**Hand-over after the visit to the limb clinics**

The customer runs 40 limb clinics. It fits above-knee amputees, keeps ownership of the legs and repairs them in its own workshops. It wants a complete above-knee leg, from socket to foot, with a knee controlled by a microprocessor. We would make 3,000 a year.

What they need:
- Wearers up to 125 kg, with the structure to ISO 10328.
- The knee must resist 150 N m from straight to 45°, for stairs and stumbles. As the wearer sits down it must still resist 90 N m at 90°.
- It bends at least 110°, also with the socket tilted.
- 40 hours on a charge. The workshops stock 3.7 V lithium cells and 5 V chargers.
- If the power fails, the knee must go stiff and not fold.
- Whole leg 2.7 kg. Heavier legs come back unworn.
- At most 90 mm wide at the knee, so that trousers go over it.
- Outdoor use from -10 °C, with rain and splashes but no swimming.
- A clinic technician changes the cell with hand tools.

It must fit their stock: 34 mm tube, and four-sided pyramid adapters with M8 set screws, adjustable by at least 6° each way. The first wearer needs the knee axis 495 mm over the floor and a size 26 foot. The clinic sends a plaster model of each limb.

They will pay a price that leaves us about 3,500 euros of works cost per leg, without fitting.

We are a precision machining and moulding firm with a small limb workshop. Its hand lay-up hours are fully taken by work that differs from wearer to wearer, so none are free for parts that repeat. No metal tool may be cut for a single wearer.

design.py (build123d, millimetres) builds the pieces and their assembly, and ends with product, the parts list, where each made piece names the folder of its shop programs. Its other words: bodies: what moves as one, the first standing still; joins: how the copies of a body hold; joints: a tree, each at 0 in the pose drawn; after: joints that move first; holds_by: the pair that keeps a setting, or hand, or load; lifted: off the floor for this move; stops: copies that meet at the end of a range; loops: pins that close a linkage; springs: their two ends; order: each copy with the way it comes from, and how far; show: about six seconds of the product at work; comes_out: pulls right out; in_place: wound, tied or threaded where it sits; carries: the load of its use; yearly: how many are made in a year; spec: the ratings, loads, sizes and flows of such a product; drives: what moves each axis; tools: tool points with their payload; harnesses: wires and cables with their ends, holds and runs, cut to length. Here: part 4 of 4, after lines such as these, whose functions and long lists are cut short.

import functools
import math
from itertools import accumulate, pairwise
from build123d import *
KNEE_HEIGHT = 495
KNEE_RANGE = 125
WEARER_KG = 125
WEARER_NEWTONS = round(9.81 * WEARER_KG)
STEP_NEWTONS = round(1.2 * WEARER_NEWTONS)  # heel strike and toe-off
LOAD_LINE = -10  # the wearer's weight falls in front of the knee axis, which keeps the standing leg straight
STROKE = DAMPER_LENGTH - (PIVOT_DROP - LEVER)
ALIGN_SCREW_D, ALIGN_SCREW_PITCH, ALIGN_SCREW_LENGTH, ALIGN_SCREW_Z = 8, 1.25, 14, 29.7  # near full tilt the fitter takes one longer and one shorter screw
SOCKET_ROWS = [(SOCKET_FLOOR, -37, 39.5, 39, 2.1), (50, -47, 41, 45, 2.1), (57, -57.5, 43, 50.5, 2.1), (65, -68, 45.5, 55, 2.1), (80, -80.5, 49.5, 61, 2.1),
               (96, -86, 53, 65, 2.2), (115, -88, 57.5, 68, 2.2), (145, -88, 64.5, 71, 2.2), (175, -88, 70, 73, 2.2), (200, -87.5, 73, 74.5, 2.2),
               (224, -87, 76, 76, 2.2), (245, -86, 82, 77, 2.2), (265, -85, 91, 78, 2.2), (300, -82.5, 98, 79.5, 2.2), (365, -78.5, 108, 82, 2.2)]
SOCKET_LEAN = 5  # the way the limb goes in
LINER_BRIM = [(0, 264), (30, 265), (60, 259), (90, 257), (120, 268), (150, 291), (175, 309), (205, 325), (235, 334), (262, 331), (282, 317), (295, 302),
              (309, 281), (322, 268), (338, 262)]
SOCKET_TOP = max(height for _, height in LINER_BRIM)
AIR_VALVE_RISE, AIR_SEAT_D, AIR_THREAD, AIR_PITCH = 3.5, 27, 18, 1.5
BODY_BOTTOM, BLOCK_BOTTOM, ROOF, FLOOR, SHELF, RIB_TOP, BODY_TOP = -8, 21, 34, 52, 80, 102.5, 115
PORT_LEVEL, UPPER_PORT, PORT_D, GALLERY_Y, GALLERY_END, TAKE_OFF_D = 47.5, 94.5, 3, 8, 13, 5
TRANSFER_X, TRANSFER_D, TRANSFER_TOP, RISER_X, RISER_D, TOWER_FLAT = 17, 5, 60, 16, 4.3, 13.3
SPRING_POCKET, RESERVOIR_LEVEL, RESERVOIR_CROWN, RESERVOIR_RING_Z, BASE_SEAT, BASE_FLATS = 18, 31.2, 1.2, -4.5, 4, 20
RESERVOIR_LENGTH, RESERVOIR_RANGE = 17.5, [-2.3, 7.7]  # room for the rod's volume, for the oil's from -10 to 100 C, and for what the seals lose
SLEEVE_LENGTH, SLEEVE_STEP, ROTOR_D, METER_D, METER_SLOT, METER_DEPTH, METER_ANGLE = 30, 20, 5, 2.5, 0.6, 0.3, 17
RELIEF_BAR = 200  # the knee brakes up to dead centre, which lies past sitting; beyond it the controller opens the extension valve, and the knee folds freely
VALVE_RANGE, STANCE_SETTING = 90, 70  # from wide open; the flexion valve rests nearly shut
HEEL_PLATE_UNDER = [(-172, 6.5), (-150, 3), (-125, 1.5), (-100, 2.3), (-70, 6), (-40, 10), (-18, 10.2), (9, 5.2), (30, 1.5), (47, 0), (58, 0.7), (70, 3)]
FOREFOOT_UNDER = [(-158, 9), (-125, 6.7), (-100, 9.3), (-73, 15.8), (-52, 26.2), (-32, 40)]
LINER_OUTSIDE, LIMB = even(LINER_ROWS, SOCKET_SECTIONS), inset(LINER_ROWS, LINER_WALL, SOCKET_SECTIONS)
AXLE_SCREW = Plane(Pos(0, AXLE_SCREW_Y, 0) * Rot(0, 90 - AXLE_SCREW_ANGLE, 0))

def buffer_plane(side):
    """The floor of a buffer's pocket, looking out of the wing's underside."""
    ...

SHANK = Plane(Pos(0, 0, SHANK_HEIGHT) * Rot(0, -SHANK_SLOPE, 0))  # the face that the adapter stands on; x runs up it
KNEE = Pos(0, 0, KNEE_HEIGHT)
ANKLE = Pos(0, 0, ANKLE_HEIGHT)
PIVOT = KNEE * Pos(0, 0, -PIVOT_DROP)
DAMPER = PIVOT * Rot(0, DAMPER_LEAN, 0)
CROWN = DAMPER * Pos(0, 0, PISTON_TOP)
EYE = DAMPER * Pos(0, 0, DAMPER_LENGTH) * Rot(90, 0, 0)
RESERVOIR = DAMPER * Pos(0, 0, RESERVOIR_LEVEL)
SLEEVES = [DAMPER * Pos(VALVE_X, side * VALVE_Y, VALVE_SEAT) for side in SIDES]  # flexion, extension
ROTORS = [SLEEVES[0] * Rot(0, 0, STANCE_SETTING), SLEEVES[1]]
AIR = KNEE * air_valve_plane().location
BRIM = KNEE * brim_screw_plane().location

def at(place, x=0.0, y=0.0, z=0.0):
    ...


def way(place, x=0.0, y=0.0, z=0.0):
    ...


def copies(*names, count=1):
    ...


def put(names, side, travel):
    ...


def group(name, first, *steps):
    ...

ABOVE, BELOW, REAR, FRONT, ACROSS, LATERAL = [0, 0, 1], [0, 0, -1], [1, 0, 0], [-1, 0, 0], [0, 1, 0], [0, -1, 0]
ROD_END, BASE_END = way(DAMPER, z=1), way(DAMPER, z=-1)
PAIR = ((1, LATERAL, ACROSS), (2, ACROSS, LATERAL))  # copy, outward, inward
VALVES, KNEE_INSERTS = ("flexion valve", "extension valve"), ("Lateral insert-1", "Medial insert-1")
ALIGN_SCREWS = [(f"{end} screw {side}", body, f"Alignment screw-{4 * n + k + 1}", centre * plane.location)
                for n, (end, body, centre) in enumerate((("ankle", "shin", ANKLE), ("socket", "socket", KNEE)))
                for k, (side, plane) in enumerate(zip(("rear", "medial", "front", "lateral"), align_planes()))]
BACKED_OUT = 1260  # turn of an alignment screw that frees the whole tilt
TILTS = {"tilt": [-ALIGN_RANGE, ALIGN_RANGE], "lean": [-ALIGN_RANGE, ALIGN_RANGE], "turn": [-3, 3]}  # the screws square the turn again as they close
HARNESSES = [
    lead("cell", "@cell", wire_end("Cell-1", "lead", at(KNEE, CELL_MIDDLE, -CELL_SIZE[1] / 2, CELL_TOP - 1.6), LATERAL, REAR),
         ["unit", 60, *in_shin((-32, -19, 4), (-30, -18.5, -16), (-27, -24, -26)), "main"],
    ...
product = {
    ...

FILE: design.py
    "joins": [
        *[[f"{a}-1", f"{b}-1", "glue"] for a, b in (("Toe pad", "Heel plate"), ("Heel wedge", "Heel plate"), ("Heel wedge", "Forefoot plate"), ("Pylon tube", "Sensor end"),
                                                    ("Clamp collar", "Shin frame"), ("Oil thermistor", "Cylinder body"), ("Angle board", "Lateral insert"), ("Angle magnet", "Knee axle"),
                                                    ("Backing plate", "Socket frame"), ("Vibrator", "Electronics carrier"),
                                                    ("Anchor resin", "Socket frame"), ("Anchor resin", "Lamination anchor"))],
        *[[f"{a}-{k}", f"{b}-1", "glue"] for a, b in (("Strain gauge", "Pylon tube"), ("Flexion buffer", "Knee head"), ("Cell pad", "Cell")) for k in (1, 2)],
        *[[insert, "Shin frame-1", "press"] for insert in KNEE_INSERTS],
        *[[f"{name}-{k}", base, "press"] for k, insert in enumerate(KNEE_INSERTS, 1) for name, base in (("Bearing cup", insert), ("Pivot insert", "Shin frame-1"))],
        *[[f"{a}-1", f"{b}-1", "press"] for a, b in (("Guide bush", "Rod guide"), ("Rod wiper", "Rod guide"), ("Seal keeper", "Rod guide"), ("Eye bush", "Rod eye"),
                                                     ("Pyramid dowel", "Knee head"), ("Rod seal", "Rod guide"), ("Stop spring", "Piston rod"), ("Port cap", "Charging port"),
                                                     ("Lead seal", "Shin frame"))],  # the last four are rubber, and are only pushed home by hand
        *[[f"{a}-{k}", f"{b}-{k}", "press"] for a, b in (("Pivot bush", "Pivot insert"), ("Spring retainer", "Check body")) for k in (1, 2)],
        *[[copy, "Cylinder body-1", "press"] for copy in ("Riser plug-1", *copies("Port plug", count=4), *copies("Valve sleeve", count=2))],  # the plugs go in loose and are expanded
        *[[clip, base, "glue"] for clip, base in zip(copies("Cable clip", count=4), 2 * ["Cylinder body-1", "Shin frame-1"])],
        *[[f"Axle cap-{k}", f"Cap ring-{k}", "snap"] for k in (1, 2)], ["Valve membrane-1", "Suction valve-1", "snap"], ["Pylon tube-1", "Clamp collar-1", "clamp"],
    ],
    "joints": [
        {"name": "foot pyramid", "type": "ball", "on": "shin", "moves": "foot", "at": at(ANKLE), "axis": ABOVE, "range": TILTS, "lifted": True,
         "after": {name: BACKED_OUT for name, *_ in ALIGN_SCREWS[:4]}, "holds_by": ["Alignment screw-1", "Foot adapter-1"]},
        {"name": "knee", "type": "hinge", "on": "shin", "moves": "knee head", "at": at(KNEE), "axis": ACROSS, "range": [0, KNEE_RANGE], "holds_by": "load"},  # the wearer moves it, the oil brakes it
        {"name": "socket pyramid", "type": "ball", "on": "knee head", "moves": "socket", "at": at(KNEE), "axis": ABOVE, "range": TILTS,
         "after": {name: BACKED_OUT for name, *_ in ALIGN_SCREWS[4:]}, "holds_by": ["Alignment screw-5", "Knee pyramid-1"]},
        {"name": "lower pivot", "type": "hinge", "on": "shin", "moves": "cylinder", "at": at(PIVOT), "axis": ACROSS},
        {"name": "piston", "type": "slide", "on": "cylinder", "moves": "piston", "at": at(CROWN), "axis": BASE_END, "range": [0, STROKE]},
        {"name": "reservoir", "type": "slide", "on": "cylinder", "moves": "reservoir", "at": at(RESERVOIR), "axis": BASE_END, "range": RESERVOIR_RANGE, "holds_by": "load"},
        {"name": "suction valve", "type": "screw", "on": "socket", "moves": "suction valve", "at": at(AIR), "axis": way(AIR, z=1), "pitch": AIR_PITCH, "range": [0, 2520],
         "comes_out": True, "holds_by": ["Valve gasket-1", "Valve seat-1"]},  # unscrewed to put the socket on and take it off
        *[{"name": valve, "type": "hinge", "on": "cylinder", "moves": valve, "at": at(place, z=SLEEVE_STEP), "axis": ROD_END, "range": [-rest, VALVE_RANGE - rest]}
          for valve, place, rest in zip(VALVES, SLEEVES, (STANCE_SETTING, 0))],
        *[{"name": name, "type": "screw", "on": body, "moves": name, "at": at(place, z=9), "axis": way(place, z=1), "pitch": ALIGN_SCREW_PITCH, "range": [0, BACKED_OUT]}
          for name, body, _, place in ALIGN_SCREWS],
    ],
    "loops": [{"between": ["piston", "knee head"], "at": at(EYE), "axis": ACROSS}],
    "stops": [{"joint": "knee", "at": 0, "between": ["Knee head-1", "Lateral insert-1"]},
              {"joint": "knee", "at": KNEE_RANGE, "between": ["Flexion buffer-1", "Lateral insert-1"]},
              *[{"joint": valve, "at": end - rest, "between": [f"Valve rotor-{k}", f"Valve sleeve-{k}"]}
                for k, valve, rest in zip((1, 2), VALVES, (STANCE_SETTING, 0)) for end in (0, VALVE_RANGE)],
              {"joint": "reservoir", "at": RESERVOIR_RANGE[0], "between": ["Reservoir piston-1", "Relief body-1"]},
              {"joint": "reservoir", "at": RESERVOIR_RANGE[1], "between": ["Reservoir piston-1", "Cylinder base-1"]}],
    "springs": [{"copy": copy, "from": ["cylinder", at(DAMPER, z=BASE_SEAT)], "to": ["reservoir", at(RESERVOIR, z=-RESERVOIR_CROWN)]} for copy in copies("Reservoir spring", "Inner spring")],
    "drives": [{"joint": valve, "by": [f"Gearmotor-{k + 1}", f"Gearmotor shaft-{k + 1}"], "rated": 0.025, "peak": 0.04, "speed": 900} for k, valve in enumerate(VALVES)],  # peak at stall, speed unloaded
    "harnesses": HARNESSES,
    "tools": [{"on": "Socket frame-1", "at": at(KNEE, z=LINER_BRIM[0][1]), "payload_kg": WEARER_KG}],
    # Threadlocker goes on every metal thread but the hood's, the cover's and the brim's; the pyramid screws take 14 N m, the alignment and collar screws 12, the anchor screws 8, the clamp screws 7.
    "order": [
        *[group(f"check valve {k}", f"Check body-{k}", *[put(f"{name}-{k}", ROD_END, 15) for name in ("Check ball", "Check spring", "Spring retainer")]) for k in (1, 2)],
        group("relief valve", "Relief body-1", *[put(copy, BASE_END, 22) for copy in ("Relief ball-1", "Relief spring-1", "Relief adjuster-1")]),
        *[group(f"sleeve {k}", f"Valve sleeve-{k}", put(f"Sleeve ring-{k}", BASE_END, 20)) for k in (1, 2)],
        *[group(f"rotor {k}", f"Valve rotor-{k}", put(f"Stem ring-{k}", BASE_END, 14)) for k in (1, 2)],

        *[group(f"servo {k}", [f"Gearmotor-{k}", f"Gearmotor shaft-{k}"], put(f"Valve washer-{k}", BASE_END, 10), put(f"Valve coupler-{k}", BASE_END, 10),
                put(f"Coupler screw-{k}", way(ROTORS[k - 1], x=1), 8)) for k in (1, 2)],
        group("guide", "Rod guide-1", put("Guide bush-1", ROD_END, 20), put("Rod wiper-1", ROD_END, 10), put("Rod seal-1", BASE_END, 14), put("Seal keeper-1", BASE_END, 10),
              put("Bore ring-1", BASE_END, 10)),
        group("eye", "Rod eye-1", put("Eye bush-1", ACROSS, 14)),
        group("rod", "Piston-1", put("Piston seal-1", ROD_END, 10), put("Wear ring-1", BASE_END, 10), put("Piston rod-1", ROD_END, 12), put("Stop spring-1", ROD_END, 80),
              put("@guide", ROD_END, 80), put("@eye", ROD_END, 14)),  # a fitting cone over the stud leads the seals onto the rod
        group("damper", "Cylinder body-1", put(["Port plug-1", "Port plug-2"], way(DAMPER, x=-1), 10), put("Port plug-3", way(DAMPER, x=1), 10), put("Port plug-4", ACROSS, 10),
              put("Riser plug-1", ROD_END, 20), put("@check valve 1", BASE_END, 60), put("@check valve 2", BASE_END, 60), put("@relief valve", BASE_END, 65),
              put("Bypass jet-1", BASE_END, 55), put("@sleeve 1", ROD_END, 85), put("@sleeve 2", ROD_END, 85), put("@rotor 1", ROD_END, 80), put("@rotor 2", ROD_END, 80),
              put("@servo 1", ROD_END, 80), put("@servo 2", ROD_END, 80), *[put(f"Motor screw-{k}", out, 10) for k, out, _ in PAIR],  # they hold the rotors in against the oil
              put("@rod", ROD_END, 40),  # the glide ring is sized in a sleeve first, so that it passes the upper port's honed edge without standing proud
              group("reservoir", "Reservoir piston-1", put("Bore ring-2", ROD_END, 8)), put("@reservoir", BASE_END, 45),
              put("Fill plug-1", BASE_END, 42),  # filled under vacuum, with a gauge holding the reservoir's piston at its level
              put("Reservoir spring-1", BASE_END, 40), put("Inner spring-1", BASE_END, 40), put("Cylinder base-1", BASE_END, 20), put("Base screw-1", way(DAMPER, x=-1), 12),
              put("Oil thermistor-1", ACROSS, 10), put("Motor hood-1", way(DAMPER, x=1), 30), *[put([f"Hood screw-{k}", f"Cable clip-{2 * k - 1}"], out, 10) for k, out, _ in PAIR]),
        *[group(f"bearing {k}", KNEE_INSERTS[k - 1], put([f"Bearing cup-{k}", f"Bearing needles-{k}"], inward, 20)) for k, _, inward in PAIR],
        group("head", "Knee head-1", put("Pyramid dowel-1", ABOVE, 10), put("Knee pyramid-1", ABOVE, 30),
              put(copies("Pyramid screw", count=4), BELOW, 35),  # the reamer goes through the axle's bore once more, with these screws tight
              put(copies("Flexion buffer", count=2), way(buffer_plane(1).location, z=1), 25),
              *[put(f"Thrust washer-{k}", out, 10) for k, out, _ in PAIR]),  # picked for each leg, 0.9 to 1.1 thick in steps of 0.05, to leave 0.1 of end room; grease holds them in the channels' round ends until the axle is in
        group("axle", "Knee axle-1", put("Angle magnet-1", LATERAL, 6)),
        group("cell", "Cell-1", put(copies("Cell pad", count=2), FRONT, 5)),
        group("electronics", "Electronics carrier-1", *[{"put": [copy], "path": [[0, 0, -1.6], [20, 0, 0]]} for copy in ("Main board-1", "Electronics lid-1")],
              put(copies("Lid screw", count=2), REAR, 20), put("@cell", ABOVE, 45), put("Vibrator-1", FRONT, 12)),
        group("angle sensor", "Angle board-1"),  # its lead is soldered on at the bench
        group("cover", "Front cover-1", put("Charging port-1", ABOVE, 14), put("Port nut-1", BELOW, 10), put("Port cap-1", ABOVE, 8)),
        group("foot", ["Heel plate-1", "Heel wedge-1", "Forefoot plate-1"], put("Toe pad-1", BELOW, 10),
              put("Foot adapter-1", way(SHANK.location, z=1), 30), put(copies("Foot bolt", count=2), way(SHANK.location, z=-1), 25)),
        group("pylon", "Pylon tube-1", put(copies("Strain gauge", count=2), BELOW, 55), put("Sensor end-1", BELOW, 40)),
        group("seat", "Valve seat-1", put("Seat gasket-1", way(AIR, z=1), 18)),
        group("air valve", "Suction valve-1", put("Valve gasket-1", way(AIR, z=-1), 14), put("Valve membrane-1", way(AIR, z=1), 12)),
        group("socket", "Socket frame-1", put("Lamination anchor-1", BELOW, 20), put("Backing plate-1", ABOVE, 300), put(copies("Anchor screw", count=4), ABOVE, 300),
              {"put": ["Anchor resin-1"], "in_place": "poured"},
              put("Inner socket-1", way(Rot(0, SOCKET_LEAN, 0), z=1), 290), put("Brim post-1", way(BRIM, z=-1), 15), put("Brim screw-1", way(BRIM, z=1), 12),
              put("@seat", way(AIR, z=-1), 25), put("Seat nut-1", way(AIR, z=1), 12), put("@air valve", way(AIR, z=1), 20)),
        {"put": ["Shin frame-1"]},
        put("Clamp collar-1", BELOW, 20),
        put(copies("Collar screw", count=4), ABOVE, 230),
        # a screw jack between the cheeks presses both knee inserts home; the frame's bores and keyways set their line and their stop faces
        *[{"put": [f"@bearing {k}"], "path": [[0, 8.2 * inward[1], 0], [0, 0, 55]]} for k, _, inward in PAIR],
        *[put(f"Pivot insert-{k}", out, 20) for k, out, _ in PAIR],
        *[{"put": [f"Pivot bush-{k}", f"Cable clip-{2 * k}"], "path": [[0, 20 * inward[1], 0], [0, 0, 200]]} for k, _, inward in PAIR],
        put("Lead seal-1", BELOW, 75),
        put("@damper", ROD_END, 210),
        *[put(f"Pivot pin-{k}", out, 40) for k, out, _ in PAIR],
        put("@head", ABOVE, 40),
        put("@axle", ACROSS, 75),
        put("Axle screw-1", way(AXLE_SCREW.location, z=1), 25),
        put("Upper pin-1", ACROSS, 55),
        put("Pin screw-1", REAR, 15),
        *[put(f"Cap ring-{k}", out, 8) for k, out, _ in PAIR],
        put("@angle sensor", LATERAL, 10),
        *[put(f"Axle cap-{k}", out, 10) for k, out, _ in PAIR],  # pushed on by thumb, with silicone grease on the rings
        put("@electronics", ABOVE, 85),
        put("@cover", ABOVE, 30),
        put(copies("Cover screw", count=2), ABOVE, 25),  # these two alone are undone to change the cell: the carrier lifts out on its leads, and the cell slides out of its pocket
        put("@pylon", BELOW, 50),
        put(copies("Clamp screw", count=2), LATERAL, 50),
        put("@foot", BELOW, 25),
        put("@socket", ABOVE, 25),
        *[put(copy, way(place, z=1), 15) for _, _, copy, place in ALIGN_SCREWS],
    ],
    "show": [
        {"move": {"knee": 15, "reservoir": 0.8}, "seconds": 0.5},
        {"move": {"knee": 0, "reservoir": 0}, "seconds": 0.4},
        {"move": {"flexion valve": -STANCE_SETTING}, "seconds": 0.2},
        {"move": {"knee": 60, "reservoir": 3.3, "flexion valve": -20}, "seconds": 0.8},
        {"move": {"knee": 0, "reservoir": 0, "flexion valve": 0, "extension valve": 60}, "seconds": 0.8},
        {"move": {"knee": 60, "reservoir": 3.3, "extension valve": 0}, "seconds": 1.1},  # the leg stands alone here, and bent much further it would tip over backward; in use the wearer holds it
        {"move": {"knee": 0, "reservoir": 0}, "seconds": 0.8},
    ],
    "carries": [{"on": ["Backing plate-1"], "newtons": WEARER_NEWTONS}],  # the limb bears on the socket's whole wall, which brings its load here
    "spec": {
        "grams": 2700,
        "size": [None, None, KNEE_HEIGHT + SOCKET_TOP], "volts": 3.7, "run_hours": 40,
        "flows": [{"of": "hydraulic oil", "bar": RELIEF_BAR, "in": at(DAMPER, 0, -GALLERY_Y, FLOOR + 1), "out": at(DAMPER, -5, -6, ROOF - 2),
                   "open": {"flexion valve": -STANCE_SETTING}, "shut": {"flexion valve": VALVE_RANGE - STANCE_SETTING}, "bore": 1},
                  {"of": "hydraulic oil", "bar": RELIEF_BAR, "in": at(DAMPER, RISER_X, 0, UPPER_PORT), "out": at(DAMPER, -5, -6, ROOF - 2), "open": {"extension valve": 0}, "bore": 1}],
        "loads": [{"in": "Cylinder body-1", "bar": RELIEF_BAR},
                  {"on": "Inner socket-1", "newtons": WEARER_NEWTONS, "way": BELOW, "at": at(KNEE, LOAD_LINE, 0, LIMB[0][0])},  # spread over its wall, which the frame backs
                  {"on": "Socket frame-1", "newtons": 500, "way": FRONT, "at": at(KNEE, SOCKET_ROWS[-3][1], 0, SOCKET_ROWS[-3][0])},  # the thigh's push: 130 N m at the knee
                  *({"on": plate, "newtons": STEP_NEWTONS, "way": way(Rot(0, tilt, 0), z=1), "at": [x, 0, z]}  # heel strike, standing on the ball, toe-off
                    for plate, tilt, (x, z) in (("Heel plate-1", -15, HEEL_PLATE_UNDER[-3]), ("Forefoot plate-1", 0, FOREFOOT_UNDER[1]), ("Forefoot plate-1", 20, FOREFOOT_UNDER[1])))],
    },
}
